We build and hire out automated coffee counters for trade fairs and hotel foyers. We need a dual-arm tabletop service robot that stands on the counter, takes a cup, works the coffee machine and hands the cup to a guest. It needs two arms with grippers, and a head that looks at guest and cup and judges distance. Between machines and shelves, an elbow must be able to move aside while its hand keeps a cup still.

Guests stand within arm's length. The robot should look friendly and tidy, show no cables along its arms and wipe clean of coffee and milk. It works indoors, eight hours a day. After a stop or a mains failure both arms must keep hold of their loads, and staff must be able to free a trapped person. Stop buttons at the counter's front must act too.

We need 60 a year. It is a premium product, but tooling must suit that number. Our workshop machines, welds, prints, paints and assembles. Foundries, moulders, sheet-metal firms, gear makers and electronics assemblers supply the rest.

| Target | Value |
|---|---|
| Payload between each gripper's pads, on top of the gripper | 3 kg |
| Reach, shoulder centre to tool face | at least 500 mm |
| Widest cup | 75 mm |
| Repeatability | ±0.1 mm |
| Top of head above counter | at most 700 mm |
| Base on counter, without plugs | at most 480 × 400 mm |
| Mass | at most 60 kg |
| Sideways push on head | 100 N |
| Push on stop button | 200 N |
| Mains | 230 V, 800 W in normal work |
| Tool face | ISO 9409-1-50-4-M6 |
| Anchors in our counters | four M12, 364 × 157 mm |

**Design reasoning**

**1. What a stretched arm weighs on its joints**

The worst case is an arm held out level with 3 kg between the pads. I choose 260 mm from shoulder to elbow, 230 mm to the wrist and 100 mm to the tool face. That gives 590 mm of reach, and the pads lie 155 mm further out.

- Shoulder: 3 × 9.81 × 0.745 = 22 N m from the payload. The gripper with its flange adds 7 and the links about 26, by estimate: 55 N m.
- Elbow: 3 × 9.81 × 0.485 = 14 N m; with gripper and links about 26 N m.
- Wrist: 3 × 9.81 × 0.255 = 7.5 N m; with gripper and links about 9.6 N m.

**2. Shoulders forward, electrics behind**

The supply and controller need a deep base behind the torso, but the hands work in front. An upright column under the shoulders would put its foot past the base plate's front edge. I lean the column 13°, which carries its top 67 mm forward.

The first axes point 35° forward and 19° up. Turned straight sideways but still 19° up, they would set the second axes about 47 mm further apart and 74 mm further back.

**3. Seven axes, with links held on one side**

Six axes fix the elbow once the hand is placed; a seventh lets it swing aside. Roll and bending joints alternate.

A fork round each bending joint would need a second bearing and would close off the drive's rear, where its board and plugs sit. The reducer's crossed roller bearing takes the tilting moment, so a one-sided "paddle" carries each "knuckle". Each knuckle holds two drives.

**4. Three drive sizes**

A planetary gear with one arcminute of play would let the pads move 0.2 mm at full reach. I use strain wave reducers, 101:1, with frameless motors. The motor column assumes 70% efficiency.

| Axes | Needed, N m | Axis rating | Reducer's mean load | Motor through gear |
|---|---|---|---|---|
| J1, J2 | 55 | 61 | 61 | 71 |
| J3, J4 | 26 | 30 | 49 | 46 |
| J5, J6 | 9.6 | 9.6 | 13.5 | 25 |

J7 uses the small drive too. The wrist has no margin in its rating, though its reducer and motor have some. The large and middle drives share ball bearings, lip seals, brake and hub; their shafts and cable tubes differ only in length.

**5. Wires through the middle of every joint**

With the motor drives in the base, the first joint would have to pass 18 phase leads for the six motors beyond it, besides encoder wires. I put a drive board behind each motor instead. Eight wires then run from board to board: four supplies, two returns and a CAN pair.

They pass through a tube of 15 or 12 mm bore that turns with the output. It keeps them off the motor shaft, which spins at up to 1,515 rpm in the large drives. The tube also brings the output angle back to a second encoder ring beside the motor's.

**6. Stopping without dropping a cup**

Two relays in series cut the supply to motors, brakes and grippers. Spring-applied brakes then close. Through the gear they hold 1.0 × 101 = 101 N m at shoulder and elbow, and 0.3 × 101 = 30 N m at the wrist. The gripper's worm locks itself.

A release button feeds the brakes alone, so that staff can push an arm aside. This needs mains. For a mains failure, a battery must feed this release: the brakes, the controller that permits it, and the drive boards that slow the sinking arms; its size is to be worked out. The boards' gate drivers hang on the motor supply, which is dead during any release, so they must move to the logic supply. The grippers need a hand release for caught fingers. A socket puts the counter's stop buttons in series with the robot's own.

Braking motors return energy. A chopper burns it in a 5.6 ohm resistor: 54² / 5.6 = 520 W.

**7. A column chosen for stiffness**

With both arms stretched forward, the column's foot sees about 190 N m. A 100 × 60 × 4 mm box has a section modulus of about 23,000 mm³, so the stress is only 8 MPa. Its top still tilts by 0.0004 rad, about 0.35 mm at the hands. When one arm moves, the other hand therefore shifts by up to about 0.2 mm.

The controller must work out this tilt from both arms' poses and loads, and move the hands back by as much; this isn't written yet. It uses the stiffness measured once the robot stands in its counter. The weights of links and grippers are known; a load's weight is entered when its task is taught. At 0.97 m before the column's foot, 3 kg add 3 × 9.81 × 0.97 = 29 N m to an arm's share of about 95. Left out altogether, they would cost 0.2 × 29 / 95 = 0.06 mm through the column alone.

The base plate and the counter give too. The foot's rear bolts, 88 mm behind its front edge, pull the plate up with about 190 / 0.088 = 2,200 N between the anchors. A lift of 0.0004 × 88 = 0.035 mm there tilts the robot as far as the column does. So the weight must be about right: an error of 0.3 kg costs 0.006 mm through the column, and 0.03 mm if the whole tilts five times as far.

An aluminium block on the column sets both shoulder angles in one piece. The base is a 10 mm steel plate on the four counter anchors.

**8. Hands, head and skin**

The gripper is bought: 85 mm stroke and up to 235 N. The head turns ±80° and tilts 10° up and 40° down on two bought hollow servos. Two cameras stand 105 mm apart to judge distance; how closely they do is to be tested. Covers of 2.5 mm ABS close the torso and base, and a rubber band borders each joint's seam, where it also hides the clamping screws of J1, J3 and J5.

**Making**

- Paddles and knuckles: A356, sand cast round one core, then bored. At 120 of each a year a die would not pay, and a core gives closed, hollow links. Paddle walls are 6.5, 5 and 4 mm from shoulder to wrist.
- Housings, bearing plates, flanges and tubes: turned aluminium, with bearing seats and spigots cut together.
- Motor shafts: 42CrMo4, all seats ground in one holding.
- Torso and base covers: vacuum formed over cheap tools, so their sides need draft.
- Lids, head, neck, ribs and trim: sintered PA12, with no tooling.
- Column and plates: S235, sawn or laser cut; the column is welded, then coated.
- Bands: compression-moulded NBR.
- Bought: reducers, motors, brakes, encoder rings, grippers, servos, cameras, supply and controller.

**Assembly and service**

1. Bond stators and rotors. Build each drive on the bench, pressing hubs on while the shaft's other end stands on an anvil, so that no bearing takes the force.
2. Bolt column, block and shoulder sockets to the base plate; add the electrics.
3. Put two drives into each knuckle.
4. Build each arm outward from the shoulder, threading the wires at each joint.
5. Add tool flange, gripper, neck and head.
6. Test earth, brakes and stop circuit; close lids and covers.

For service, a knuckle's lid uncovers its boards and plugs. The cable tube draws out to the rear and the encoder carrier unscrews, so the brake and reducer come off without breaking a bond.

**Check against the brief**

| Target | Verdict |
|---|---|
| 3 kg payload | To be tested: J1 to J4 have margin, J5 and J6 sit at their rating. Weigh the wrist's parts, and raise that rating if they need more |
| Reach 500 mm | Met: 590 mm |
| Cup 75 mm | Met: 85 mm |
| ±0.1 mm | To be tested: uncorrected, the column's tilt alone would shift a hand by up to 0.2 mm when the other arm moves, and base plate and counter add to it. The controller's correction needs each load's weight; what it leaves must, with the errors of drives and links, keep within 0.1 mm |
| Height 700 mm | Met: about 630 mm, head tilted fully down |
| Base 480 × 400 mm | Met: about 418 × 344 mm, over covers and stop button |
| 60 kg | Met by estimate: 52 kg is budgeted, about 51 kg for the parts and 1 kg for the wires |
| 100 N on head | To be tested: the neck bracket sees about 9 MPa, but the pan servo's bearing takes 10 N m, which its maker must allow |
| 200 N on stop button | To be tested: about 150 MPa beside the inlet opening, in steel that yields at 235 |
| 230 V, 800 W | To be tested: the supply's limit of 48 V × 18 A allows 864 W plus losses; the draw of a working cycle is to be worked out |
| Tool face, anchors | Met: four M6 on a 50 mm circle, 31.5 mm recess, 6 mm pin hole; four 13.5 mm holes at 364 × 157 mm |
| Elbow moves aside | Met by the seventh axis |
| Loads held after a stop or mains failure | Brake torque suffices: 101 N m against 55, and 30 against 9.6; the drop while they close is to be tested |
| Freeing a person | Missed in a mains failure, and for fingers caught in a gripper, which stays locked; with mains on, an arm can be pushed aside, but the drives can't slow the arms as they sink |
| Front stop buttons | Met: each of their two channels drops one relay |
| No cables along the arms | Missed at each gripper, where an 80 mm lead shows: it must go inside, unless the buyer allows it. Met elsewhere |
| Friendly look | For the buyer to judge: white skin, round head, bow tie |
| Wiping clean | Missed at the lids of paddles and knuckles, whose 0.5 mm gaps lead to wires and drive boards and need seals, and at four open 8 mm holes behind the neck, which need plugs. To be tested at the other seams |
| Eight hours a day | To be tested: wear. To be worked out: reducer life, and heat in the closed drives |
| Close to guests | Missed: J1 alone can move the pads at 1.2 m/s, and the force of an arm that meets a person is still to be measured. A safety-rated monitor must hold speed, torque and grip force to what this test allows; service may slow |
| Cost | Not costed |

Weak spots still open: the wires bend tightly beside the drive plugs and in the tool flange, because the wrist is small, so that loop needs a life test, and every bend a check against the wire's smallest radius. The head's 24 V converter cannot hold its 5 A peak for long; the servos take about 1 A together. The controller must cut peaks short; how short is to be worked out.

Next steps. The model below has neither of the first two yet, and all three hold up its release:

1. Choose battery and gripper release, move the gate drivers' feed, then free a person with the mains off.
2. Choose the monitor and measure contact forces.
3. Write the tilt correction into the controller, then gauge one hand while the other arm moves.

design.py (build123d, millimetres) builds the pieces and their assembly, and ends with product, the parts list, where each made piece names the folder of its shop programs. Its other words: bodies: what moves as one, the first standing still; joins: how the copies of a body hold; joints: a tree, each at 0 in the pose drawn; loops: pins that close a linkage; couples: gears, screws, belts and cables; order: each copy with the way it comes from, and how far; show: about six seconds of the product at work; stands: false if it is held, hung or bolted down; mounted: what a wall, door or bench holds; yearly: how many are made in a year; spec: the ratings, loads, sizes and flows of such a product; drives: what moves each axis; tools: tool points with their payload; harnesses: wires and cables with their ends, holds and runs, cut to length. Part 1 of 4:

FILE: design.py
"""Dual-arm service robot: a leaning torso on a wedge base, two seven-axis arms with grippers, and a pan-tilt stereo head."""

import math
from collections import defaultdict
from dataclasses import dataclass, replace
from functools import cache

from build123d import *


# ---- Fits and fasteners
FIT, PILOT, CLOSE = 0.04, 0.06, 0.02  # play on the diameter: bonded seats and ground pilots; turned pilots; pilots that centre a gear or a link
PRESS, DOWEL_PRESS, RING_PRESS = 0.04, 0.02, 0.01  # interference on the diameter: hubs on the ground motor shafts; dowels; bearing rings that spin
LEAD_IN, GLUE_LINE = 0.5, 0.04
SEAM = 0.5  # between links that turn, and between covers
CLEAR = {2: 2.4, 2.5: 2.9, 3: 3.4, 4: 4.5, 6: 6.6, 8: 9, 12: 13.5}
PITCH = {2: 0.4, 2.5: 0.45, 3: 0.5, 4: 0.7, 6: 1, 8: 1.25}
HEADS = {2: (3.8, 1.5), 2.5: (4.5, 2), 3: (5.5, 2.5), 4: (7, 3), 6: (10, 5), 8: (13, 6)}  # ISO 4762 head and key
THREAD = {4: 9, 6: 10, 8: 14}  # depth of blind threads
DOWEL_D, DOWEL_DEPTH = 3, 4  # pressed into a joint's flange, from which it stands out so far toward the reducer
DOWEL_SOCKET, DOWEL_SLOT = (3.1, 4.5), 0.6  # the pilots centre and the dowel only clocks: its hole in the reducer, as ordered; its radial room in a paddle
KEY_D, KEY_DEPTH, KEYWAY_H = 4, 4.5, 4.5  # the pin that clocks a link on a roll joint

# ---- Joint modules: z = 0 is the reducer's output face and the link's mouth
RATIO = 101
OUTPUT_STEP = 7  # the output ring stands proud of the fixed ring
PLATE_T, SPIGOT_H, HOUSING_FLANGE_T = 3, 1.5, 3
SPIGOT_GAP = 0.5  # beyond each spigot of the bearing plate, so that only its flange seats
SPRING_ROOM, SPRING_FREE, ORING_CORD, ORING_SEAT = 1.5, 3.2, 1, 0.8
FLANGE_T, SKIRT_H = 9, 2
TUBE_WALL, TUBE_EDGE, TUBE_TOP, TUBE_LIP = 0.75, 0.2, 12.3, 1.2
SET_Z, SET_LEN, SET_ANGLES = 11, 3, (45, 135)  # two M2.5 set screws hold the cable tube in the flange's hub
KEEP_ANGLES, KEEP_POCKET = (90, 270), (5, 2.8)  # two sunk M2.5 screws keep a bending joint's flange on while its link is off
GENERATOR_Z = (-11, -2)
RADIAL_Z, RADIAL_THREAD, WELL_W, WELL_DEPTH, WELL_R = 5, 9, 12.4, 4.3, 2.5  # a well takes the head of each M4 cap screw of a roll joint
HEAD_POCKET = (5.8, 3.3)  # in a link's seat, for the head of each screw that closes the module
BRAKE_D, BRAKE_BORE, BRAKE_T, BRAKE_FOOT = 58, 31, 9, 3.5
DISC_D, DISC_Z, DISC_PLAY = 36, (-3.5, -2), 0.1
HUB_D, HUB_FLATS, HUB_PILOT, HUB_THREAD, HUB_PITCH, HUB_RELIEF_D = 30, 27, 26.5, 26, 0.5, 25.2
# The brake hub, the ring carrier and the tube's end, from the encoder tracks toward the motor
HUB_END, HUB_RELIEF, HUB_DRIVE, SHAFT_END = 3, (5.7, 6.7), (8.7, 12.5), 8
CARRIER_D, CARRIER_LIP, CARRIER_WEB, CARRIER_THREAD_END, SPANNER_NOTCH = 45, 0.4, (2.5, 3.5), 6.2, 3
TUBE_END, TUBE_DISC, TUBE_BEARING_W = 0.2, 2, 4
POST_R, POST_H, POST_THREAD, POST_ANGLES = 25.5, 11, 5.5, (90, 180, 270)
LEAD_HOLE_D, LEAD_R = 5, 26
POLE_PAIRS, MOTOR_POLE, OUTPUT_POLE = 32, 2, 1.28  # master tracks of the encoder rings; each nonius track has one pair less
MOTOR_RING, OUTPUT_RING, RING_T, SENSOR_H, AIR_GAP = (43.4, 30.2), (29.2, 16.5), 1.2, 0.9, 0.5
BOARD_T, DRIVE_D, DRIVE_HOLE_D = 1.6, 58, 15
PLUG_R, PLUG_PITCH, BUS_IN, BUS_OUT, BRAKE_PLUG, MOTOR_PLUG = 24.5, 2.5, -62, -28, 17, 40  # their pins lie outside the motor's encoder ring
BUS_PINS, UNIT_PINS = "+48V GND CANH LOGIC BRAKES GND CANL TOOL", "GND CANH CANL"  # from drive to drive; after the supply's pin on tool board and servos
GUIDE_ANGLE, GUIDE_TIE, GUIDE_T, GUIDE_POST = (BUS_IN + BUS_OUT) / 2, (9, 13), 2, 90  # the tie's radius, and its height over the board
BAND_W, BAND_T, BAND_STEP, BAND_STRETCH, WRIST_BAND_W = 9, 2.8, 2.3, 0.015, 4


@dataclass(frozen=True)
class Core:
    """What the hollow shaft decides. The large and the middle module differ only in its length."""
    name: str
    shaft: str
    bearing: str
    journal: float
    bearing_d: float
    bearing_w: float
    inner_ring_d: float
    seal_d: float
    seal_w: float
    rotor_seat: float
    end_seat: float
    shaft_bore: float
    tube_bore: float
    tube_bearing: str
    tube_journal: float
    gear_len: float
    stator_len: float
    brake_nm: float
    lead_r: float
    preload: float  # N; more than the wave generator's thrust at peak torque

    plate_z = property(lambda c: -c.gear_len - PLATE_T)
    seat_z = property(lambda c: c.plate_z - HOUSING_FLANGE_T)
    stator_top = property(lambda c: c.plate_z - SPIGOT_H - SPIGOT_GAP)
    stator_end = property(lambda c: c.stator_top - c.stator_len)
    floor_z = property(lambda c: c.stator_end - 1)
    back_z = property(lambda c: c.floor_z - c.bearing_w - SPRING_ROOM - 1)
    board_z = property(lambda c: c.back_z - BRAKE_FOOT - POST_H)
    track_z = property(lambda c: c.board_z + SENSOR_H + AIR_GAP)
    nose_seal_d = property(lambda c: c.end_seat + 6)
    seal_top = property(lambda c: ORING_SEAT + c.seal_w)
    tube_d = property(lambda c: c.tube_bore + 2 * TUBE_WALL)
    tube_bearing_d = property(lambda c: c.tube_journal + 6)


@dataclass(frozen=True)
class Size:
    name: str
    core: Core
    ring_d: float  # the links at the seam
    gear: int  # hat-type strain wave unit of this size, with its standard bolt circles
    gear_d: float
    output_d: float
    spline_d: float
    fix_pcd: float
    fix_count: int
    output_pcd: float
    output_count: int
    oring: float  # bore of the O-ring under the fixed ring
    output_oring: float
    stator_d: float
    stator_bore: float
    motor_nm: float
    amps: float
    gear_nm: float  # the mean load that the reducer bears
    rated: float
    peak: float
    speed: float

    body_d = property(lambda s: s.fix_pcd - 6)  # housing and output flange pass inside the screw heads
    pitch = property(lambda s: 360 / s.output_count)
    step_d = property(lambda s: s.ring_d - 2 * BAND_STEP)


WIDE = Core("Wide", "Wide", "6805", journal=25, bearing_d=37, bearing_w=7, inner_ring_d=28.8, seal_d=32, seal_w=4, rotor_seat=28, end_seat=22,
            shaft_bore=20, tube_bore=15, tube_bearing="6703", tube_journal=17, gear_len=25, stator_len=18, brake_nm=1, lead_r=LEAD_R, preload=200)
LONG = replace(WIDE, shaft="Long", stator_len=24)
SLIM = Core("Slim", "Slim", "6803", journal=17, bearing_d=26, bearing_w=5, inner_ring_d=19.9, seal_d=23, seal_w=3, rotor_seat=19.5, end_seat=16,
            shaft_bore=14, tube_bore=12, tube_bearing="6702", tube_journal=15, gear_len=20, stator_len=14, brake_nm=0.3, lead_r=21, preload=100)
# At 70% through the reducer the motors give 71, 46 and 25 N m without end, and the peaks take 6.6, 5.3 and 3.1 A
LARGE = Size("Large", LONG, ring_d=100, gear=20, gear_d=90, output_d=70, spline_d=50, fix_pcd=84, fix_count=12, output_pcd=62, output_count=16,
             oring=72, output_oring=54, stator_d=70, stator_bore=42, motor_nm=1, amps=4.6, gear_nm=61, rated=61, peak=102, speed=90)
MIDDLE = Size("Middle", WIDE, ring_d=88, gear=17, gear_d=80, output_d=60, spline_d=43, fix_pcd=74, fix_count=12, output_pcd=54, output_count=16,
              oring=62, output_oring=46, stator_d=60, stator_bore=38, motor_nm=0.65, amps=3.7, gear_nm=49, rated=30, peak=66, speed=120)
SMALL = Size("Small", SLIM, ring_d=78, gear=14, gear_d=70, output_d=50, spline_d=35, fix_pcd=64, fix_count=8, output_pcd=44, output_count=8,
             oring=53, output_oring=37, stator_d=50, stator_bore=30, motor_nm=0.36, amps=2.3, gear_nm=13.5, rated=9.6, peak=34, speed=180)
SIZES, CORES = (LARGE, MIDDLE, SMALL), (WIDE, SLIM)

# ---- Links. A skin row is a section square to the YZ plane: (y, z) of its two ends, its half width, and how full each end is
CAST_WALL, LID_WALL, SEAT_RING_T = 4, 2.5, 8
WEB_TOP, LID_FOOT = FLANGE_T + 5, 3.5  # from the bending joint's mouth; under the screws of a paddle's lid
CLIP_OFFSET, CLIP_H, ARM_BUNDLE, HEAD_BUNDLE, TOOL_BUNDLE = 6.5, 3.5, 4.5, 5.6, 3.2
LID_CORNER_R, LID_THREAD, LID_WELL_D = 25, 7, 6.2
ELBOW_WELL_LAND = 40  # over the lugs: the side wells of the elbow's lid end in a land 1 mm wide


@dataclass(frozen=True)
class Stage:
    """A paddle, which a roll joint turns, and the knuckle that bends on its hub."""
    name: str
    size: Size  # the roll joint and the bending joint
    next_size: Size  # the roll joint in the knuckle's other mouth
    length: float  # roll seam to bending axis
    offset: float  # arm's centre line to bending seam
    leg: float  # bending axis to the next roll seam
    lid_depth: float  # bending seam to the knuckle's lid
    lid_reach: float  # bending axis to the lid's end on the leg
    lug_r: float
    wall: float  # of the paddle, whose flat neck carries the arm's moment across its thin side
    paddle: tuple
    knuckle: tuple

    hub = property(lambda s: Plane((0, s.offset, s.length), (0, 0, -1), (0, 1, 0)))
    bend_mouth = property(lambda s: Plane((0, s.offset, 0), (0, 0, -1), (0, 1, 0)))
    roll_mouth = property(lambda s: Plane((0, 0, s.leg), (0, -1, 0), (0, 0, 1)))
    mouths = property(lambda s: ((s.bend_mouth, s.size), (s.roll_mouth, s.next_size)))


SHOULDER = Stage(
    "Shoulder", LARGE, MIDDLE, length=136, offset=70, leg=130, lid_depth=48, lid_reach=44, lug_r=45, wall=6.5,
    paddle=((-50, 0, 50, 0, 50), (-50, 18, 50.5, 15, 50), (-46, 43, 57, 32, 50), (-25, 65, 70, 48, 49, 2, 2.1), (20, 73, 85, 63, 47, 2.1, 2.3),
            (56, 78, 97, 82, 45, 2.4, 2.6), (70, 82, 102, 114, 47, 2.6, 3), (73, 84, 102, 158, 50, 2.3, 3), (73, 85.5, 88, 185, 50, 2, 2.2), (70, 86, 70, 186, 50)),
    knuckle=((70, -50, 70, 50, 50), (48, -51.5, 62, 50, 51.5), (14, -57, 56, 52, 56), (-27, -51, 52, 56, 58), (-55, -18, 50, 62, 58),
             (-59, 26, 48, 73, 55), (-52, 70, 46, 90, 49.5), (-45, 105, 44.5, 111, 45), (-44, 130, 44, 130, 44)))
ELBOW = Stage(
    "Elbow", MIDDLE, SMALL, length=130, offset=62, leg=110, lid_depth=47, lid_reach=40, lug_r=40, wall=5,
    paddle=((-44, 0, 44, 0, 44), (-44, 17, 44.5, 15, 44), (-41, 40, 50, 32, 44), (-21, 60, 62, 49, 43, 2, 2.1), (20, 68, 77, 63, 41.5, 2.1, 2.3),
            (49, 76, 89, 82, 40, 2.4, 2.6), (62, 82, 94, 111, 41.5, 2.6, 3), (65, 84, 94, 149, 44, 2.3, 3), (65, 85.5, 80, 173, 44, 2, 2.2), (62, 86, 62, 174, 44)),
    knuckle=((62, -44, 62, 44, 44), (43, -45.5, 55, 44, 45.5), (12, -50, 50, 46, 49.5), (-24, -45, 46, 49, 51), (-49, -16, 44, 55, 51),
             (-52, 22, 42.5, 64, 48.5), (-46, 60, 41, 78, 44), (-40, 89, 39.5, 94, 40), (-39, 110, 39, 110, 39)))
WRIST = Stage(
    "Wrist", SMALL, SMALL, length=120, offset=104, leg=66, lid_depth=86, lid_reach=28, lug_r=37, wall=4,
    paddle=((-39, 0, 39, 0, 39), (-39, 15, 39.5, 11, 39), (-33, 36, 52, 23, 39), (-4, 57, 78, 36, 38, 2, 2.1), (48, 69, 107, 53, 36.5, 2.1, 2.3),
            (88, 73, 128, 75, 35.5, 2.4, 2.6), (104, 77, 136, 103, 37, 2.6, 3), (107, 79, 136, 137, 39, 2.3, 3), (107, 80.5, 122, 158, 39, 2, 2.2), (104, 81, 104, 159, 39)),
    knuckle=((104, -39, 104, 39, 39), (82, -40, 88, 39, 39.5), (52, -45, 70, 39.5, 42.5), (16, -51, 55, 41, 46), (-22, -45, 46, 43.5, 48),
             (-44, -18, 42, 47, 47.5), (-45, 16, 40, 52, 45), (-40.5, 45, 39, 59, 40.5), (-39, 66, 39, 66, 39)))
STAGES = (SHOULDER, ELBOW, WRIST)

# ---- Axes
SIDES = {"right": -1, "left": 1}
J1_SEAM, J1_FORWARD, J1_RISE = (135, -160, 406), 35, 19
RANGES = (170, 105, 170, 115, 170, 110, 170)  # each way from the straight arm
POSE = {"right": (61, -98, -42, 102, 7, 10, -68), "left": (-65, 89, 37, -93, -12, -3, 71)}
HEAD_TILT, TILT_RANGE, PAN_RANGE = 38, (-10, 40), 80
GRIP, GRIP_RANGE, GRIP_NEWTONS = 30, 45.7, 235  # the pads meet at the end of the range

# ---- Tool flange: its face is ISO 9409-1-50-4-M6
TOOL_D, TOOL_Z, TOOL_FACE_T = 72, 34, 8
ISO_PCD, ISO_RECESS, ISO_PIN, ISO_PIN_DEPTH = 50, 31.5, 6, 5
LIGHT_H = 14
LIGHT_SCREW_ANGLE = 270  # underneath
LIGHT_Z, LIGHT_HOLE_D, LIGHT_HOLE_LEN, LIGHT_SLANT, LIGHT_ANGLES = 8, 6, 16.5, 45, [22.5 + 45 * k for k in range(8)]
LIGHT_SPOT_D, LIGHT_SPOT_DEPTH = 8, 3.5  # each slanted hole starts on a spot face under the light ring
TOOL_BOARD_D, TOOL_BOARD_R, TOOL_BOARD_ANGLES, TOOL_SPACER = SMALL.output_d - 1, 19, (0, 135, 225), 1.5
TOOL_SOCKET_Z, TOOL_SOCKET_ANGLE = 19, 90
TOOL_PINS = (("+24V", "brown", 1), ("TOOL_CANH", "white", 0.05), ("GND", "blue", 1), ("TOOL_CANL", "black", 0.05))  # M8 to IEC 61076-2-104, pinned to CiA 303-1
TOOL_LEAD_AT, TOOL_BUS_AT = (-4, -1), (-7, 13.8)  # on the tool board
TOOL_TIE_R, TOOL_TIE_ANGLE, TIE_SLOT, TIE_SLOTS = 14.5, 32, (3.6, 1.4), 4  # a cable tie through two slots takes the twist before the plug

# ---- Gripper, 85 mm stroke: pivots as (x, z) from the tool face, fingers fully open
GRIPPER_D, COUPLING_T, GRIPPER_SCREWS = 75, 14, (16, 60)
CRANK_PIVOT, STRUT_PIVOT, CRANK_KNEE, FINGER_LINK = (30.5, 65), (12.5, 71.5), (31.5, -4), (37.5, 43.5)
FINGER_W, TONGUE_W, PIN_D = 26, 12, 4
TIP_X, TIP_Z, TIP_SIZE, TIP_R, TIP_HOLES, PAD_T = -17.5, 33, (38, 22, 6), 3, (-14, -7), 2
GRIP_REACH = round(CRANK_PIVOT[1] + math.hypot(*FINGER_LINK) + TIP_Z)

# ---- Frame
BASE_PLATE, BASE_PLATE_Y, BASE_T = (408, 292), 52, 10
ANCHORS = [(x, y) for x in (-182, 182) for y in (-45, 112)]
COLUMN, COLUMN_WALL, COLUMN_R, COLUMN_LEAN, COLUMN_Y = (100, 60), 4, 8, 13, -12
END_PLATE_T, FOOT_PLATE, FOOT_BOLTS, CAP_PLATE = 8, (150, 100), (126, 76), (146, 110)
BLOCK_Z, BLOCK_H, BLOCK_W, BLOCK_Y = 318, 96, 160, (-140, -44)
BLOCK_BOLTS = [(x * s, y) for s in (-1, 1) for x, y in ((62, -56), (16, -124))]
BLOCK_BORE = (0, -72, 40, 60)  # x, y, diameter, depth
SOCKET_LEN, SOCKET_D, SOCKET_FLOOR, SOCKET_SPIGOT, SOCKET_HOLE, SOCKET_PCD = 116, 90, 8, 40, 32, 62
SPIGOT_RECESS, WINDOW_Z, WINDOW_TURN, WINDOW, WINDOW_R = 6, -91, 25, (32, 60), 10
COLUMN_H = BLOCK_Z - BASE_T - 2 * END_PLATE_T
CAP_Y = COLUMN_Y - COLUMN_H * math.tan(math.radians(COLUMN_LEAN))
COLUMN_CLIP_X, COLUMN_CLIP_Z, SIDE_CLIP_Z, BLOCK_CLIP_Z = 30, (105, 190, 250), (115, 225), 345

# ---- Covers. A level row is: z, front, back, half width, how full the front is, and the back
COVER_WALL, FORM_DRAFT = 2.5, 0.03
WAIST_Z = 143
CHEST = ((120, -80, 54, 111, 3.3, 3.3), (155, -91, 48, 111, 3.3, 3.3), (195, -116, 42, 119, 2.9, 3), (242, -159, 31, 135, 2.6, 2.7), (298, -198, 15, 146, 2.4, 2.5),
         (350, -213, -3, 140, 2.5, 2.5), (400, -209, -22, 127, 2.6, 2.6), (440, -197, -48, 109, 2.6, 2.5), (469, -181, -82, 80, 2.4, 2.3), (483, -160, -126, 30, 2, 2))
PEDESTAL = ((-10, -132, 70, 145, 4.5, 4), (50, -120, 62, 135, 4.5, 4), (105, -102, 55, 121, 4, 3.8), (WAIST_Z - SEAM, -87, 50, 111, 3.3, 3.3))
FACET_AT, FACET_TURN, FACET_LEAN, FACET_BLEND = (75, -118.5, 50), 30, 17.5, 20  # a facet at each front corner of the pedestal
BASE_SIDE = ((-100, -10), (-95, 58), (150, 200), (190, 200), (205, -10))
BASE_FRONT = ((210, -10), (188, 201))
BASE_R, BASE_SEAM_Y, COVER_LIFT, PANEL_OPENING = 16, 43, 1, (92, 248, 6)
BLOCK_SCREW_Z, COVER_BLOCK_FOOT, COVER_BLOCK_X, COVER_BLOCK_Y = 24, 7, 189, (-72, 24, 62, 168)
SLOPE_SCREW_X, SLOPE_SCREW_Y = 145, (-72, -7)
STAY_T, STAY_FOOT_Y = 12, (-52, -28)  # a stay under the slope's screws on each side
VENT_X, VENT_Z, VENT = [x * s for s in (-1, 1) for x in range(80, 170, 10)], 80, (80, 5)  # for the supply's fan
STUB = ((54, -8), (57, -28), (64, -52), (70, -70))  # the chest round a shoulder socket
SIDE_SEAM = ((-2, 113), (-113, 345), (-155, 355), (-160, 408))  # (y, z) along the chest's widest line
TOP_SEAM, SEAM_R = ((-220, -224), (-88, -132), (88, -132), (220, -224)), 12  # (x, y) over the shoulders
CHEST_RIBS, RIB_H, RIB_T, RIB_SCREWS, SHELL_SCREWS = ((162, 1), (288, -1), (217, -1)), 14, 10, 60, 26  # height, and the column's back or front
SCREW_DROOP, SPOT_FACE = {CHEST_RIBS[2][0]: 19}, (10, 0.3)  # square to the flaring side; under the screws of the base's slope
COLLAR_OPENING, COLLAR_AT, COLLAR_LEAN, COLLAR_FLOOR = (91, 148, 30), (0, -114.5, 390), 30, 2
COLLAR_HEM = 38  # over the collar's plane: its rear edge ends in a land under the chest's rim
NECKLINE_R, NECKLINE_Z, NECKLINE_RISE = 42, 481, 18
TRIM = ((20, 178), (84, 240), (96, 312), (50, 412), (49, 520))
TRIM_W, TRIM_T, TRIM_RADII = 5, 2, (25, 90, 110, 100)
BOW_AT, BOW_W, BOW_H = (0, -211, 402), 88, 50
BOW_PEG_D, BOW_PEG_DROP = 4, 5

# ---- Neck and head
NECK_Y, NECK_SEAM_Z, NECK_D, NECK_TOP = -154, 493, 54, 554
SERVO_D, SERVO_H, SERVO_BORE, SERVO_PCD, HORN_D, HORN_PCD = 44, 36, 12, 34, 30, 22
SERVO_PORTS, SERVO_ACCESS = [(0, -10), (0, 10)], 28
TIE_BRIDGE_Y, TIE_BRIDGE_Z = 20.5, 536  # face and height of the cable tie bridge in the neck
NECK_SCREW_Z, NECK_BOSS_T = 534, 5  # the screw in the neck's front holds the tilt lead's clip
NECK_BUNDLE, NECK_CLIP_OFFSET = 3.6, 8.5  # a long foot, which leaves room for a spanner at the nut
PAN_Z, TILT_Z, EAR_T, EAR_W = 490, 580, 8, 28
BRACKET_T, BRACKET_FOOT_T, BRACKET_W, BRACKET_WEB_Y, BRACKET_END_Y = 8, 10, 36, -129, -66
BRACKET_Z, BRACKET_TIP_Y = (BLOCK_Z + BLOCK_H, PAN_Z - SERVO_H - COLLAR_FLOOR), NECK_Y - BRACKET_W / 2
BRACKET_SCREWS, DRIVER_HOLE = [(x, y) for x in (-10, 10) for y in (-100, -76)], 8  # the collar has a hole over each, behind the neck
TILT_AXIS = (0, 24, 12)  # from the middle of the head's rim
DOME_FRONT, DOME_BACK, DOME_HALF, DOME_H = 94, 96, 88, 50
VISOR = ((-32, -52, 58, 48, 2.6, 2.2), (-24, -70, 72, 65, 2.6, 2.2), (-12, -83, 85, 78, 2.5, 2.1), (0, -90, 94, 85, 2.5, 2.1))
POD_X, POD_Z, POD_D, POD_Y = 52.5, -19, 28, (-78, -10)
CAMERA_D, CAMERA_LEN, CAMERA_SCREWS, PANE_D, PANE_T = 20, 26, 13, 20, 1.5
GUSSET_T = 3  # two tie the tilt hub's post to the visor's side
BAR_Y, BAR_T, BAR_SCREW = -46, 2, (20, 6)
TIE_POST, TIE_POST_AT = 5, (44, -10, 2)  # for each camera's cable
DOME_SCREWS = [(x * s, y) for s in (-1, 1) for x, y in ((70, 2), (45, 62))]

# ---- Electrics in the base
SUPPLY, SUPPLY_AT = (300, 41, 85), (0, 72)
CONTROLLER, CONTROLLER_AT = (100, 45, 110), (-116, 152)
SUPPLY_PORTS, CONTROLLER_PORTS = [(-14, 20.5, 22), (136, 20.5, 62)], [(50, -8, 62), (50, -8, 82), (50, -8, 96)]  # mains, 48 V; control, two USB
CONTROLLER_TOP_PORTS = [(36, 0, 110), (16, 0, 110), (-24, 0, 110)]  # pendant, I/O, Ethernet
RESISTOR, RESISTOR_AT, RESISTOR_OHMS = (66, 28, 24), (100, -25), 5.6  # on bare steel, with thermal paste
POWER_BOARD, POWER_BOARD_AT, POWER_POSTS = (116, 96), (113, 145), (106, 86)
PANEL_X, PANEL_Y, PANEL, PANEL_T, PANEL_FOOT = 0, 192, (100, 118), 3, 24
INLET_AT, INLET_HOLE, STOP_AT, ETHERNET_AT, STOP_HOLE = (-24, 52), (28, 48), (22, 88), (-24, 97), 22.3
REMOTE_AT, RELEASE_AT, SMALL_HOLE, REMOTE_PLUG = (3, 24), (27, 24), 12.2, 40  # socket for the counter's stop station; brake release button
PENDANT_AT, IO_AT = (9, 48), (33, 48)  # sockets for the teaching pendant, and for the machines that the robot works
PANEL_SCREWS, EARTH_AT, PANEL_EARTH_AT = [(-42, -15), (42, -15)], (-60, 108), (-18, 18)
STUD_COLLAR, TERMINAL_T, NUT_H, ETHERNET_DEPTH = 3, 1, 3.2, 26


# ---- Sculpted skins
def section(y0, z0, y1, z1, half, n0, n1):
    """Points on the +x half of a superellipse from (y1, z1) to (y0, z0). n is 2 for an ellipse, and more for a fuller end."""
    middle, across, points = Vector(0, y0 + y1, z0 + z1) / 2, Vector(0, y1 - y0, z1 - z0) / 2, []
    for k in range(25):
        c, s = math.cos(k * math.pi / 24), abs(math.sin(k * math.pi / 24))
        n = n1 if c > 0 else n0
        points.append(middle + (Vector(half * s, 0, 0) + across * c) / (abs(c) ** n + s ** n) ** (1 / n))
    return points


def faired(rows, steps=3):
    """More rows, on cubic splines through the given ones."""
    rows = [(*r, 2, 2)[:7] for r in rows]
    last, out = len(rows) - 1, []
    slopes = [[b - a for a, b in zip(rows[max(k - 1, 0)], rows[max(k, 1)])] for k in range(last + 1)]
    for k in list(range(1, last)) * 20:
        slopes[k] = [(3 * (b - a) - p - q) / 4 for a, b, p, q in zip(rows[k - 1], rows[k + 1], slopes[k - 1], slopes[k + 1])]
    for i in range(last * steps + 1):
        k = min(i // steps, last - 1)
        t = i / steps - k
        out.append([a + t * t * (3 - 2 * t) * (b - a) + t * (1 - t) * (p * (1 - t) - q * t) for a, b, p, q in zip(rows[k], rows[k + 1], slopes[k], slopes[k + 1])])
    return out


def inset(rows, wall):
    """The rows moved inward by a wall; the first and last stay in their planes."""
    out = []
    for k, row in enumerate(rows):
        a, b = rows[max(k - 1, 0)], rows[min(k + 1, len(rows) - 1)]
        ends = []
        for i, way in ((0, 1), (2, -1)):
            normal = Vector(b[i + 1] - a[i + 1], a[i] - b[i]) if 0 < k < len(rows) - 1 else Vector(row[2] - row[0], row[3] - row[1])
            point = Vector(row[i], row[i + 1]) + normal.normalized() * way * wall
            ends += [point.X, point.Y]
        run, moved = (Vector(q[0] + q[2] - p[0] - p[2], q[1] + q[3] - p[1] - p[3]) / 2 for p, q in ((a, b), (row, ends)))
        flare = (b[4] - a[4]) / run.length
        out.append((*ends, row[4] - wall * min(math.hypot(1, flare), 3) + flare * moved.dot(run.normalized()), *row[5:]))
    return out


@cache
def skin(rows, wall=0):
    """The smooth solid through the rows; with a wall, the room inside it."""
    side = Face.make_surface_from_array_of_points([section(*r) for r in inset(faired(rows), wall)], tol=0.03, min_deg=3, max_deg=3)
    caps = [Face(Wire([e, e.mirror(Plane.YZ)])) for e in side.edges() if e.center().X > 1]
    return Solid(Shell([side, side.mirror(Plane.YZ), *caps])).fix()


def level(rows):
    return tuple((front, z, back, z, *rest) for z, front, back, *rest in rows)


# ---- Features
def chamfered(outline):
    """The corners of an outline; a third number at a corner is its chamfer."""
    points = []
    for before, (r, z, *size), after in zip(outline[-1:] + outline[:-1], outline, outline[1:] + outline[:1]):
        corner = Vector(r, z)
        cuts = [corner + (Vector(*other[:2]) - corner).normalized() * size[0] for other in (before, after)] if size else [corner]
        points += [(round(p.X, 6), round(p.Y, 6)) for p in cuts]
    return list(dict.fromkeys(points))


def turned(outline, on=Plane.XY):
    """An outline of (radius, z), revolved about the plane's normal."""
    with BuildPart() as part:
        with BuildSketch(Plane(on.origin, on.x_dir, -on.y_dir)):
            Polygon(*chamfered(outline), align=None)
        revolve(axis=Axis(on.origin, on.z_dir))
    return part.part


def ring(outer, inner, z0, z1, on=Plane.XY):
    return turned([(inner / 2, z0), (outer / 2, z0), (outer / 2, z1), (inner / 2, z1)], on)


def rod(d, z0, z1, on=Plane.XY):
    return Solid.make_cylinder(d / 2, z1 - z0, on.offset(z0))


def cut(*solids):
    add(list(solids), mode=Mode.SUBTRACT)


def drilled(d, depth):
    """A hole down from each current location."""
    cut(rod(d, -depth, 0))


def tapped(d, depth):
    """A blind thread, with the tap drill three pitches deeper."""
    drilled(d, depth)
    drilled(d - PITCH[d], depth + 3 * PITCH[d])


def polar(radius, angles):
    return [(radius * math.cos(math.radians(a)), radius * math.sin(math.radians(a))) for a in angles]


def bolt_circle(pcd, count, start=0.5):
    return polar(pcd / 2, [(k + start) * 360 / count for k in range(count)])


def grid(size):
    return [(x * size[0] / 2, y * size[1] / 2) for x, y in ((-1, -1), (1, -1), (1, 1), (-1, 1))]


def spots(points, z, on=Plane.XY, under=False):
    """Places on a face at height z; under: on a face that looks down."""
    return [on.location * Pos(x, y, z) * Rot(180 * under, 0, 0) for x, y in points]


def radial(d, z, angles):
    return [Rot(0, 0, a) * Pos(d / 2, 0, z) * Rot(0, 90, 0) for a in angles]


def fix_holes(size):
    return bolt_circle(size.fix_pcd, size.fix_count)


def output_holes(size):
    return bolt_circle(size.output_pcd, size.output_count)


def closing_holes(size):
    """The screws that close a module; their heads clock it in the link."""
    return polar(size.fix_pcd / 2, POST_ANGLES)


def keep_holes(size):
    return polar(size.output_pcd / 2, KEEP_ANGLES)


def dowel_hole(size):
    return polar(size.output_pcd / 2, [180])


def key_radius(size):
    return size.output_d / 2 + 0.5


def keyway(size):
    """In a link's shoulder, for the pin of the roll joint's flange."""
    with BuildPart() as slot:
        with BuildSketch(Plane.XY.offset(FLANGE_T)), Locations((0, 2 - key_radius(size))):
            SlotCenterToCenter(4, KEY_D + PILOT, rotation=90)
        extrude(amount=KEYWAY_H)
    return slot.part


def radial_angles(size, start):
    """Between the output screws; every fourth gap is left to the pins."""
    return [start + k * size.pitch for k in range(size.output_count) if k % 4]


def radial_holes(size, d, start=0):
    return radial(d, RADIAL_Z, radial_angles(size, start))


def head_wells(size, d):
    """A flat seat for each radial screw, in a skirt of this diameter."""
    with BuildPart() as wells:
        with BuildSketch(), Locations([Rot(0, 0, a) * Pos(d / 2, 0) for a in radial_angles(size, -90)]):
            RectangleRounded(2 * WELL_DEPTH, WELL_W, WELL_R)
        extrude(amount=FLANGE_T)
    return wells.part


def shoulder_plane(hand):
    """The seam of a first axis; its normal points along the arm."""
    forward, rise = math.radians(J1_FORWARD), math.radians(J1_RISE)
    way = Vector(hand * math.cos(forward) * math.cos(rise), -math.sin(forward) * math.cos(rise), math.sin(rise))
    return Plane((hand * J1_SEAM[0], *J1_SEAM[1:]), Vector(0, 0, 1).cross(way).cross(way), way)


# ---- Joint modules: made pieces
def housing_outline(size):
    c, seat = size.core, size.stator_d / 2
    spring_z, rim = c.floor_z - c.bearing_w - SPRING_ROOM, size.gear_d / 2 - 0.15
    return [(c.seal_d / 2 - 1, c.back_z), (size.body_d / 2, c.back_z, LEAD_IN), (size.body_d / 2, c.seat_z), (rim, c.seat_z, 0.3), (rim, c.plate_z, 0.3),
            (seat, c.plate_z, LEAD_IN), (seat, c.stator_end), (seat - 1, c.stator_end), (seat - 1, c.floor_z),
            (c.bearing_d / 2, c.floor_z, LEAD_IN), (c.bearing_d / 2, spring_z), (c.seal_d / 2 - 1, spring_z)]


def make_motor_housing(size):
    c = size.core
    with BuildPart() as housing:
        add(turned(housing_outline(size)))
        with Locations(spots(fix_holes(size) + closing_holes(size), c.plate_z)):
            drilled(CLEAR[3], HOUSING_FLANGE_T)
        with Locations(spots(polar(POST_R, POST_ANGLES), c.back_z, under=True)):
            tapped(2.5, POST_THREAD)
        with Locations((c.lead_r, 0, c.floor_z)):
            drilled(LEAD_HOLE_D, c.floor_z - c.back_z)
    return housing.part


def gear_recess(size):
    """The radius of the pilot recess in the reducer's back."""
    return size.output_d / 2 - 1


def plate_outline(size):
    c, rim, spigot, pilot = size.core, size.gear_d / 2 - 0.15, (size.stator_d - CLOSE) / 2, gear_recess(size) - CLOSE / 2
    shoulder, low, high = c.plate_z + c.bearing_w, c.plate_z - SPIGOT_H, SPIGOT_H - c.gear_len
    seal_z, nose = shoulder + 0.5 + c.seal_w, c.bearing_d / 2 + 2
    return [(c.bearing_d / 2, c.plate_z, LEAD_IN), (spigot - 2, c.plate_z), (spigot - 2, low), (spigot, low, 0.3), (spigot, c.plate_z),
            (rim, c.plate_z, 0.3), (rim, -c.gear_len, 0.3), (pilot, -c.gear_len), (pilot, high, 0.3), (nose, high), (nose, seal_z + 1, LEAD_IN),
            (c.journal / 2 + 1, seal_z + 1), (c.journal / 2 + 1, seal_z), (c.seal_d / 2, seal_z), (c.seal_d / 2, shoulder, 0.3), (c.bearing_d / 2, shoulder)]


def make_bearing_plate(size):
    """Carries the front bearing and the lip seal; one spigot centres it in the reducer, and the other centres the motor housing."""
    with BuildPart() as plate:
        add(turned(plate_outline(size)))
        with Locations(spots(fix_holes(size) + closing_holes(size), -size.core.gear_len)):
            drilled(CLEAR[3], PLATE_T)
    return plate.part


def shaft_steps(core):
    """Diameter, from and to: brake seat, journal, rotor seat, collar, bearing shoulder, journal, wave generator seat, land for the output seal."""
    ends = [round(z, 2) for z in (core.track_z + SHAFT_END, core.floor_z - core.bearing_w + 0.3, core.floor_z, core.stator_top - 2, core.stator_top, core.plate_z,
                                  *GENERATOR_Z, core.seal_top - 0.5)]
    hub, journal = core.end_seat + PRESS, core.journal + RING_PRESS
    return list(zip([hub, journal, core.rotor_seat - FIT, core.rotor_seat + 2, core.rotor_seat, journal, hub, core.end_seat - PILOT], ends, ends[1:]))


def shaft_outline(core, stock=0):
    """stock: what the lathe leaves on the radius of the ground seats."""
    outline = []
    for k, (d, z0, z1) in enumerate(shaft_steps(core)):
        r = d / 2 + stock * (k not in (3, 4))
        lead = (0.3, 0.2, 0.3, 0, 0, 0.2, 0, 0.3)[k]
        z1 -= LEAD_IN * (k == 6)  # a slight taper leads the wave generator on to its seat
        outline += [(r, z0, lead) if k < 3 else (r, z0), (r, z1, lead) if k > 4 else (r, z1)]
    return [(core.shaft_bore / 2, outline[0][1]), *outline, (core.shaft_bore / 2, outline[-1][1])]


def make_motor_shaft(core):
    return turned(shaft_outline(core))


def hub_outline(core):
    bore, seat, nose, top = core.end_seat / 2, (core.tube_bearing_d - RING_PRESS) / 2, core.inner_ring_d / 2 - 0.1, round(core.floor_z - core.bearing_w - core.track_z, 2)
    shoulder, step = HUB_END + TUBE_BEARING_W, core.tube_bearing_d / 2 - 0.5
    return [(seat, HUB_END, 0.3), (HUB_THREAD / 2, HUB_END, 0.4), (HUB_THREAD / 2, HUB_RELIEF[1]), (HUB_PILOT / 2, HUB_RELIEF[1] + 0.4), (HUB_PILOT / 2, HUB_DRIVE[0]),
            (HUB_D / 2, HUB_DRIVE[0], 0.3), (HUB_D / 2, HUB_DRIVE[1], 0.3), (nose, HUB_DRIVE[1]), (nose, top), (bore, top, 0.3),
            *[(bore, SHAFT_END), (step, SHAFT_END)] * (step > bore), (step, shoulder), (seat, shoulder)]


def make_brake_hub(core):
    """z = 0 is the encoder tracks. It is pressed on the shaft up to the rear bearing; four flats drive the brake's disc, and its end takes the tube's bearing and the ring carrier."""
    with BuildPart() as hub:
        add(turned(hub_outline(core)))
        cut(ring(HUB_D, HUB_RELIEF_D, *HUB_RELIEF))
        with BuildSketch():
            Circle(HUB_D)
            Rectangle(HUB_FLATS, HUB_FLATS, mode=Mode.SUBTRACT)
        extrude(amount=HUB_DRIVE[1] + 0.5, mode=Mode.SUBTRACT)
    return hub.part


def carrier_outline(thread=HUB_THREAD):
    """thread: the diameter of the threaded bore."""
    (back, front), rim, seat, pilot = CARRIER_WEB, CARRIER_D / 2, (MOTOR_RING[0] + FIT) / 2, (HUB_PILOT + CLOSE) / 2
    return [(seat, CARRIER_LIP, 0.3), (rim, CARRIER_LIP), (rim, front, 0.2), (HUB_D / 2, front), (HUB_D / 2, HUB_DRIVE[0], 0.2), (pilot, HUB_DRIVE[0], 0.3),
            (pilot, CARRIER_THREAD_END), (thread / 2, CARRIER_THREAD_END), (thread / 2, back), (MOTOR_RING[1] / 2, back), (MOTOR_RING[1] / 2, RING_T), (seat, RING_T)]


def make_ring_carrier():
    """Carries the motor's encoder ring. A hook spanner screws it on the brake hub, against the shoulder, with low-strength thread locker."""
    with BuildPart() as carrier:
        add(turned(carrier_outline()))
        with Locations(spots(bolt_circle(CARRIER_D, 2, 0), CARRIER_WEB[1])):
            drilled(SPANNER_NOTCH, CARRIER_WEB[1])
    return carrier.part


def flange_outline(size):
    c, rim, recess = size.core, (size.body_d - CLOSE) / 2, size.output_oring / 2 + ORING_CORD
    seat, bore, hub, top = c.tube_d / 2, c.tube_bore / 2, c.tube_d / 2 + SET_LEN, TUBE_TOP + TUBE_LIP
    return [(seat, c.seal_top, LEAD_IN), (c.nose_seal_d / 2, c.seal_top), (c.nose_seal_d / 2, ORING_SEAT, LEAD_IN), (recess, ORING_SEAT), (recess, 0),
            (size.output_d / 2, 0), (size.output_d / 2, -SKIRT_H, LEAD_IN), (rim, -SKIRT_H, 0.3), (rim, FLANGE_T, LEAD_IN),
            (hub, FLANGE_T), (hub, top, 0.3), (bore, top, 1), (bore, TUBE_TOP), (seat, TUBE_TOP)]


def set_screw_holes(core):
    return radial(core.tube_d + 2 * SET_LEN, SET_Z, SET_ANGLES)


def make_output_flange(size, bends=False):
    """A roll joint's has the pin and the radial threads for its link; a bending joint's has two sunk screws of its own."""
    with BuildPart() as flange:
        add(turned(flange_outline(size)))
        with Locations(spots(output_holes(size), FLANGE_T)):
            drilled(CLEAR[3], FLANGE_T)
        with Locations(spots(dowel_hole(size), FLANGE_T)):
            drilled(DOWEL_D - DOWEL_PRESS, FLANGE_T)
        with Locations(set_screw_holes(size.core)):
            drilled(2.5, SET_LEN + 1)
        if bends:
            with Locations(spots(keep_holes(size), FLANGE_T)):
                drilled(CLEAR[2.5], FLANGE_T)
                drilled(*KEEP_POCKET)
        else:
            with Locations((key_radius(size), 0, FLANGE_T)):
                drilled(KEY_D - DOWEL_PRESS, KEY_DEPTH)
                drilled(KEY_D - 0.2, KEY_DEPTH + 0.6)
            with Locations(radial_holes(size, size.body_d)):
                tapped(4, RADIAL_THREAD)
    return flange.part


def tube_outline(core):
    bore, rim, journal, spigot, disc = core.tube_bore / 2, (core.tube_d - CLOSE) / 2, (core.tube_journal - CLOSE) / 2, (OUTPUT_RING[1] - FIT) / 2, OUTPUT_RING[0] / 2
    rear, seat, back, front, lead = (round(core.track_z + z, 2) for z in (TUBE_END, RING_T, TUBE_DISC, HUB_END + TUBE_BEARING_W, SHAFT_END - 0.2))
    return [(bore, rear, TUBE_EDGE), (spigot, rear, TUBE_EDGE), (spigot, seat), (disc, seat), (disc, back), (journal, back), (journal, front),
            (rim, lead), (rim, TUBE_TOP, 0.3), (bore, TUBE_TOP, TUBE_EDGE)]


def make_cable_tube(core):
    """Keeps the wires off the shaft, and is the hub of the output's encoder ring. It slides in from the rear, through its ball bearing, up to the flange's lip."""
    return turned(tube_outline(core))


def guide_tie():
    """Where the bus is tied to a wire guide; z runs along the wires, toward the plugs."""
    return Rot(0, 0, GUIDE_ANGLE) * Pos(GUIDE_TIE[0], 0, GUIDE_TIE[1]) * Rot(0, 45, 0)


def make_wire_guide():
    """Lines the drive board's hole, and takes the bus's twist before the plug. It lies on the board, under one of its screws."""
    liner, bore = DRIVE_HOLE_D / 2 - 0.15, SLIM.tube_bore / 2
    with BuildPart() as guide:
        with BuildSketch(), PolarLocations(POST_R, 1, -GUIDE_POST):
            Circle(3)
            Rectangle(POST_R - liner, 4, align=(Align.MAX, Align.CENTER))
            Circle(CLEAR[2.5] / 2, mode=Mode.SUBTRACT)
        extrude(amount=GUIDE_T)
        add(turned([(bore, -BOARD_T, 0.3), (liner, -BOARD_T, 0.3), (liner, 0), (liner + 2, 0), (liner + 2, GUIDE_T), (bore, GUIDE_T, 0.8)]))
        with BuildSketch(), PolarLocations(GUIDE_TIE[0], 1, GUIDE_ANGLE):
            Rectangle(3, 4)
        extrude(amount=GUIDE_TIE[1] - 3.8)
        with Locations(guide_tie() * Pos(ARM_BUNDLE / 2, 0, 0)):
            Box(2.5, 4, 8, align=(Align.MIN, Align.CENTER, Align.CENTER))
            with Locations((0, 0, 3.5)):
                Box(3.5, 5.5, 1.5, align=(Align.MIN, Align.CENTER, Align.CENTER))
    return guide.part


def make_band(size, width=BAND_W):
    inner = math.floor(size.step_d * (1 - BAND_STRETCH) * 5) / 10  # as moulded; it is stretched on
    return turned([(inner, 0), (inner + BAND_T, 0, 0.3), (inner + BAND_T, width, 0.3), (inner, width)])


# ---- Joint modules: bought pieces
def roller_track(size, play):
    r, z = (size.output_d - FIT) / 2 + play, -(size.core.gear_len + OUTPUT_STEP) / 2 + 1
    return [(r, z - 3), (r + 3, z), (r, z + 3)]


def make_flexspline(size):
    """The hat-shaped flexible spline with the outer ring of the crossed roller bearing."""
    back, spline, track, rim = -size.core.gear_len, size.spline_d / 2, roller_track(size, 0.04), (size.gear_d - FIT) / 2
    recess, brim = gear_recess(size), back + SPIGOT_H + SPIGOT_GAP
    with BuildPart() as fixed:
        add(turned([(spline, brim), (recess, brim), (recess, back, 0.3), (rim, back, 0.3), (rim, -OUTPUT_STEP), (track[0][0], -OUTPUT_STEP), *track[::-1],
                    (track[0][0], brim + 0.6), (spline + 0.6, brim + 0.6), (spline + 0.6, -1.5), (spline, -1.5)]))
        with Locations(spots(closing_holes(size), back, under=True)):
            drilled(3, 8)
        cut(ring(size.oring + 2.6, size.oring - 0.4, back, back + ORING_SEAT))
        with Locations(spots(fix_holes(size), -OUTPUT_STEP)):
            drilled(CLEAR[3], size.core.gear_len)
    return fixed.part


def make_circular_spline(size):
    """The rigid ring with the inner ring and rollers of the bearing."""
    back, bore, track = 3.5 - size.core.gear_len, size.spline_d / 2 + 0.7, roller_track(size, 0)
    with BuildPart() as output:
        add(turned([(bore, back), (track[0][0], back), *track, (track[0][0], 0, LEAD_IN), (bore, 0)]))
        with Locations(output_holes(size)):
            drilled(3, 9)
        with Locations(keep_holes(size)):
            drilled(2.5, 9)
        with Locations(dowel_hole(size)):
            drilled(*DOWEL_SOCKET)
    return output.part


def make_wave_generator(size):
    bore, rim, (low, high) = size.core.end_seat / 2, size.spline_d / 2 - 0.05, GENERATOR_Z
    return turned([(bore, low), (bore + 3, low), (bore + 3, low + 2.5), (rim, low + 2.5), (rim, high), (bore, high)])


def make_stator(size):
    c, rim, bore = size.core, (size.stator_d - FIT) / 2, size.stator_bore / 2
    return turned([(bore, c.stator_end, 1), (rim, c.stator_end, 0.3), (rim, c.stator_top), (bore, c.stator_top, 1)])


def make_rotor(size):
    c, rim = size.core, size.stator_bore / 2 - 0.5
    return turned([(c.rotor_seat / 2, c.stator_end + 2), (rim, c.stator_end + 2), (rim, c.stator_top - 2), (c.rotor_seat / 2, c.stator_top - 2, LEAD_IN)])


def ball_track(d, width, play):
    r, z = d / 2 + play, width / 2
    return [(r, 0), (r, z - 0.8), (r - 0.5, z), (r, z + 0.8), (r, width)]


def make_inner_ring(core):
    return turned([(core.journal / 2, 0, 0.3), *ball_track(core.inner_ring_d, core.bearing_w, 0), (core.journal / 2, core.bearing_w, 0.3)])


def make_outer_ring(core):
    return turned([(core.bearing_d / 2, 0, 0.3), (core.bearing_d / 2, core.bearing_w, 0.3), *ball_track(core.inner_ring_d, core.bearing_w, 0.02)[::-1]])


def make_tube_inner_ring(core):
    bore = core.tube_journal / 2
    return turned([(bore, 0, 0.2), *ball_track(core.tube_journal + 2.5, TUBE_BEARING_W, 0), (bore, TUBE_BEARING_W, 0.2)])


def make_tube_outer_ring(core):
    rim = core.tube_bearing_d / 2
    return turned([(rim, 0, 0.2), (rim, TUBE_BEARING_W, 0.2), *ball_track(core.tube_journal + 2.5, TUBE_BEARING_W, 0.02)[::-1]])


def make_wave_spring(core):
    return ring(core.bearing_d - 0.8, core.seal_d - 1, 0, SPRING_ROOM)


def make_lip_seal(shaft, bore, w):
    lip, rim = shaft / 2 - 0.1, bore / 2 + 0.1
    return turned([(lip + 0.6, 0), (rim, 0), (rim, w, 0.3), (rim - 1, w), (rim - 1, 1), (lip + 1.4, 1), (lip + 0.9, w - 0.5), (lip, w - 1)])

def make_brake(core):
    """Coil, springs, armature and pressure plate; z = 0 lies on the housing's back. Its notch leads the motor's wires past the encoder."""
    with BuildPart() as brake:
        add(ring(BRAKE_D, BRAKE_BORE, -BRAKE_T, 0))
        cut(rod(DISC_D + 1, DISC_Z[0] - DISC_PLAY, DISC_Z[1] + DISC_PLAY))
        with Locations(polar(POST_R, POST_ANGLES)):
            drilled(CLEAR[2.5], BRAKE_T)
            cut(rod(8, -BRAKE_T, -BRAKE_FOOT))
        for radius, depth in ((core.lead_r + 0.5, LEAD_HOLE_D + 1), (LEAD_R, BRAKE_T)):
            with BuildSketch(), Locations((radius + 5, 0)):
                SlotCenterToCenter(10, LEAD_HOLE_D)
            extrude(amount=-depth, mode=Mode.SUBTRACT)
    return brake.part


def make_brake_disc():
    """It floats on the hub's flats, and comes off with the brake."""
    with BuildPart() as disc:
        with BuildSketch(Plane.XY.offset(DISC_Z[0])):
            Circle(DISC_D / 2)
            with BuildSketch(mode=Mode.SUBTRACT):
                Circle((HUB_D + PILOT) / 2)
                Rectangle(HUB_FLATS + PILOT, HUB_FLATS + PILOT, mode=Mode.INTERSECT)
        extrude(amount=DISC_Z[1] - DISC_Z[0])
    return disc.part


def make_encoder_ring(outer, inner):
    """z = 0 is the face with the two tracks."""
    return ring(outer, inner, 0, RING_T)


def make_post():
    with BuildPart() as post:
        with BuildSketch():
            RegularPolygon(2.25, 6, major_radius=False)
        extrude(amount=POST_H)
        add(rod(2.5, -8, 0))
        cut(rod(2.5, POST_H - 6, POST_H))
    return post.part


def make_drive_board():
    with BuildPart() as board:
        with BuildSketch():
            Circle(DRIVE_D / 2)
            Circle(DRIVE_HOLE_D / 2, mode=Mode.SUBTRACT)
            with Locations((LEAD_R + 5.5, 0)):
                SlotCenterToCenter(10, LEAD_HOLE_D + 1, mode=Mode.SUBTRACT)
            with Locations(polar(POST_R, POST_ANGLES)):
                Circle(1.35, mode=Mode.SUBTRACT)
        extrude(amount=BOARD_T)
    return board.part


# ---- Links
def paddle_lugs(size):
    return polar(web_hole(size) / 2 + 5, POST_ANGLES)


def lid_opening(size):
    """Just clears the hub's screws, so that the neck and the hub's rim stay closed sections."""
    return size.output_pcd + 8


def clip_hole(size):
    """The bus leaves the clip between the heads of two output screws."""
    return [(size.output_pcd / 2 - 7.5, -CLIP_OFFSET / (2 if size is SMALL else 1))]


def web_hole(size):
    return size.core.tube_bore + 11


@cache
def paddle_room(stage, stock=0):
    """The cored hollow; stock is what stays on the bores for machining."""
    size = stage.size
    with BuildPart() as room:
        add(skin(stage.paddle, stage.wall))
        cut(rod(size.ring_d + 20, -1, FLANGE_T + CAST_WALL))
        cut(rod(size.ring_d - 3, -1, WEB_TOP, stage.hub), rod(lid_opening(size) - 1, -1, WEB_TOP + stock, stage.hub))
        add(rod(lid_opening(size) - 2 * stock, WEB_TOP + stock, 40, stage.hub))
        add(rod(size.output_d - 2 * stock, 0, FLANGE_T + CAST_WALL + 1))
        add(rod(web_hole(size) - 2 * stock, 0, 40, stage.hub))
    return room.part


def make_paddle(stage):
    size, hub = stage.size, stage.hub
    socket = [(0, -1), (size.ring_d / 2 + 1.5, -1), (size.ring_d / 2 + 1.5, SEAM), (size.body_d / 2, SEAM, LEAD_IN), (size.body_d / 2, FLANGE_T), (0, FLANGE_T)]
    with BuildPart() as paddle:
        add(skin(stage.paddle))
        cut(paddle_room(stage))
        cut(turned(socket), turned(socket, hub))
        cut(ring(size.ring_d + 10, size.step_d, 0, SEAM + BAND_W))
        cut(keyway(size), head_wells(size, size.step_d))
        with Locations(radial_holes(size, size.step_d, -90)):
            drilled(CLEAR[4], 12)
        with Locations(spots(output_holes(size), WEB_TOP, hub)):
            drilled(CLEAR[3], 6)
        with Locations(spots(clip_hole(size) + paddle_lugs(size), WEB_TOP, hub)):
            drilled(3, 6)
        with BuildSketch(hub.offset(WEB_TOP)), Locations(dowel_hole(size)):
            SlotCenterToCenter(DOWEL_SLOT, DOWEL_D + FIT)
        extrude(amount=-6, mode=Mode.SUBTRACT)
    return paddle.part


def make_paddle_lid(stage):
    """A round cap, flush with the hub; it stands on the web on three legs"""
    lugs = spots(paddle_lugs(stage.size), WEB_TOP, stage.hub)
    with BuildPart() as lid:
        add(skin(stage.paddle))
        add(rod(lid_opening(stage.size) - 2 * SEAM, WEB_TOP, 40, stage.hub), mode=Mode.INTERSECT)
        cut(skin(stage.paddle, LID_WALL) - [at * rod(9, -2, 30) for at in lugs])
        with Locations(lugs):
            cut(rod(CLEAR[3], 0, LID_FOOT), rod(LID_WELL_D, LID_FOOT, 30))
    return lid.part


def knuckle_lugs(stage):
    """The lid's screws; each place looks out of the casting."""
    return spots(polar(stage.lug_r, (-90, 0, 90)), -stage.lid_depth, stage.bend_mouth, under=True)


def lid_zone(stage, gap=0):
    """The knuckle's outer corner, which is its lid."""
    mouth = stage.bend_mouth
    with BuildPart() as zone:
        with BuildSketch(Plane(mouth.origin, mouth.x_dir, -mouth.y_dir)), Locations((gap - stage.lid_reach, -stage.lid_depth)):
            RectangleRounded(160, 140, LID_CORNER_R, align=(Align.MIN, Align.MAX))
        extrude(amount=80, both=True)
    return zone.part


@cache
def knuckle_room(stage, stock=0):
    with BuildPart() as room:
        add(skin(stage.knuckle, CAST_WALL))
        with BuildSketch(stage.bend_mouth.offset(14 - stage.lid_depth)), PolarLocations(stage.lug_r + 10, 3, -90, 270):
            SlotCenterToCenter(20, 9)
        extrude(amount=-19, mode=Mode.SUBTRACT)
        for on, module in stage.mouths:
            back = module.core.seat_z - SEAT_RING_T
            cut(rod(module.ring_d + 14, back, 1, on))
        for on, module in stage.mouths:
            back = module.core.seat_z - SEAT_RING_T
            add([rod(module.body_d + 1, module.core.board_z - 5, back, on), rod(module.body_d + 1 - 2 * stock, back, 0, on)])
    return room.part


def band_steps(stage):
    """Mouth, module and width of each band that sits on the knuckle."""
    return [(stage.bend_mouth, stage.size, BAND_W)] + [(stage.roll_mouth, SMALL, WRIST_BAND_W)] * (stage is WRIST)


def make_knuckle(stage):
    with BuildPart() as knuckle:
        add(skin(stage.knuckle))
        cut(knuckle_room(stage))
        cut(lid_zone(stage))
        for on, size in stage.mouths:
            bore, seat = size.gear_d / 2, size.core.seat_z
            cut(turned([(0, seat), (bore, seat), (bore, -LEAD_IN), (bore + LEAD_IN, 0), (0, 0)], on))
            with Locations(spots(fix_holes(size), seat, on)):
                drilled(3, SEAT_RING_T)
            with Locations(spots(closing_holes(size), seat, on)):
                drilled(*HEAD_POCKET)
        for on, size, width in band_steps(stage):
            cut(ring(size.ring_d + 10, size.step_d, -width, 1, on))
        with Locations(knuckle_lugs(stage)):
            tapped(3, LID_THREAD)
    return knuckle.part


def make_knuckle_lid(stage):
    with BuildPart() as lid:
        add(skin(stage.knuckle))
        add(lid_zone(stage, SEAM), mode=Mode.INTERSECT)
        cut(skin(stage.knuckle, LID_WALL) - [at * rod(9, -2, 90) for at in knuckle_lugs(stage)])
        with Locations(knuckle_lugs(stage)):
            cut(rod(CLEAR[3], 0, 24), rod(LID_WELL_D, 24, 90))
        if stage is ELBOW:
            with BuildSketch(stage.bend_mouth.offset(-stage.lid_depth - ELBOW_WELL_LAND)), PolarLocations(stage.lug_r, 2, 90):
                Rectangle(LID_WELL_D, LID_WELL_D, align=(Align.MIN, Align.CENTER))
            extrude(amount=-10, mode=Mode.SUBTRACT)
    return lid.part


# ---- Tool end
def tool_outline():
    bore, floor = SMALL.body_d / 2, TOOL_Z - TOOL_FACE_T
    return [(bore, SEAM, LEAD_IN), (TOOL_D / 2, SEAM, 0.3), (TOOL_D / 2, TOOL_Z, 1), (ISO_RECESS / 2, TOOL_Z, LEAD_IN), (ISO_RECESS / 2, floor),
            (SMALL.output_d / 2, floor), (SMALL.output_d / 2, FLANGE_T), (bore, FLANGE_T)]


def light_holes():
    """On their spot faces; each looks at one of the tool board's LEDs."""
    return [at * Rot(0, LIGHT_SLANT, 0) * Pos(0, 0, -LIGHT_SPOT_DEPTH) for at in radial(TOOL_D, LIGHT_Z, LIGHT_ANGLES)]


def light_screw(d):
    return radial(d, RADIAL_Z, [LIGHT_SCREW_ANGLE])


def make_tool_flange():
    with BuildPart() as flange:
        add(turned(tool_outline()))
        with Locations(spots(bolt_circle(ISO_PCD, 4), TOOL_Z)):
            tapped(6, TOOL_FACE_T)
        with Locations((ISO_PCD / 2, 0, TOOL_Z)):
            drilled(ISO_PIN, ISO_PIN_DEPTH + 1)
            drilled(ISO_PIN - 0.2, ISO_PIN_DEPTH + 1.6)
        with Locations(spots(polar(TOOL_BOARD_R, TOOL_BOARD_ANGLES), TOOL_Z - TOOL_FACE_T, under=True)):
            drilled(2.5, TOOL_FACE_T)
        with Locations(radial_holes(SMALL, TOOL_D, -90)):
            drilled(CLEAR[4], 8)
        cut(keyway(SMALL), head_wells(SMALL, TOOL_D))
        with Locations(light_holes()):
            cut(rod(LIGHT_SPOT_D, 0, LIGHT_SPOT_D))
            drilled(LIGHT_HOLE_D, LIGHT_HOLE_LEN)
        with Locations(light_screw(TOOL_D)):
            drilled(3, 8)
        with Locations(radial(TOOL_D, TOOL_SOCKET_Z, [TOOL_SOCKET_ANGLE])):
            drilled(8, 12)
    return flange.part


def light_outline():
    bore, rim = TOOL_D / 2 + 0.1, SMALL.ring_d / 2
    return [(bore, SEAM, LEAD_IN), (rim, SEAM, 0.3), (rim, LIGHT_H / 2), (bore + 1.5, LIGHT_H), (bore, LIGHT_H)]


def make_light_ring():
    """One screw holds it; it slides off to uncover the tool flange's screws."""
    with BuildPart() as light:
        add(turned(light_outline()))
        with Locations(light_screw(SMALL.ring_d)):
            drilled(CLEAR[3], 4)
    return light.part


def tool_tie():
    return Rot(0, 0, TOOL_TIE_ANGLE) * Pos(TOOL_TIE_R, 0)


def make_tool_board():
    with BuildPart() as board:
        with BuildSketch():
            Circle(TOOL_BOARD_D / 2)
            with Locations(polar(TOOL_BOARD_R, [-a for a in TOOL_BOARD_ANGLES])):
                Circle(1.35, mode=Mode.SUBTRACT)
            with Locations(tool_tie()), GridLocations(TIE_SLOTS, 0, 2, 1):
                SlotOverall(*TIE_SLOT, rotation=90, mode=Mode.SUBTRACT)
        extrude(amount=BOARD_T)
    return board.part


def make_tool_socket():
    return turned([(0, -10), (4, -10), (4, -0.3), (3, -0.3), (3, -6), (0, -6)])


def make_tool_plug():
    with BuildPart() as plug:
        add(turned([(0, -6), (3.01, -6, 0.3), (3.01, 0), (4.8, 0), (4.8, 14, 1.5), (0, 14)]))
        add(rod(7, 0, 11, Plane((0, 0, 9), z_dir=(0, 1, 0))))
    return plug.part
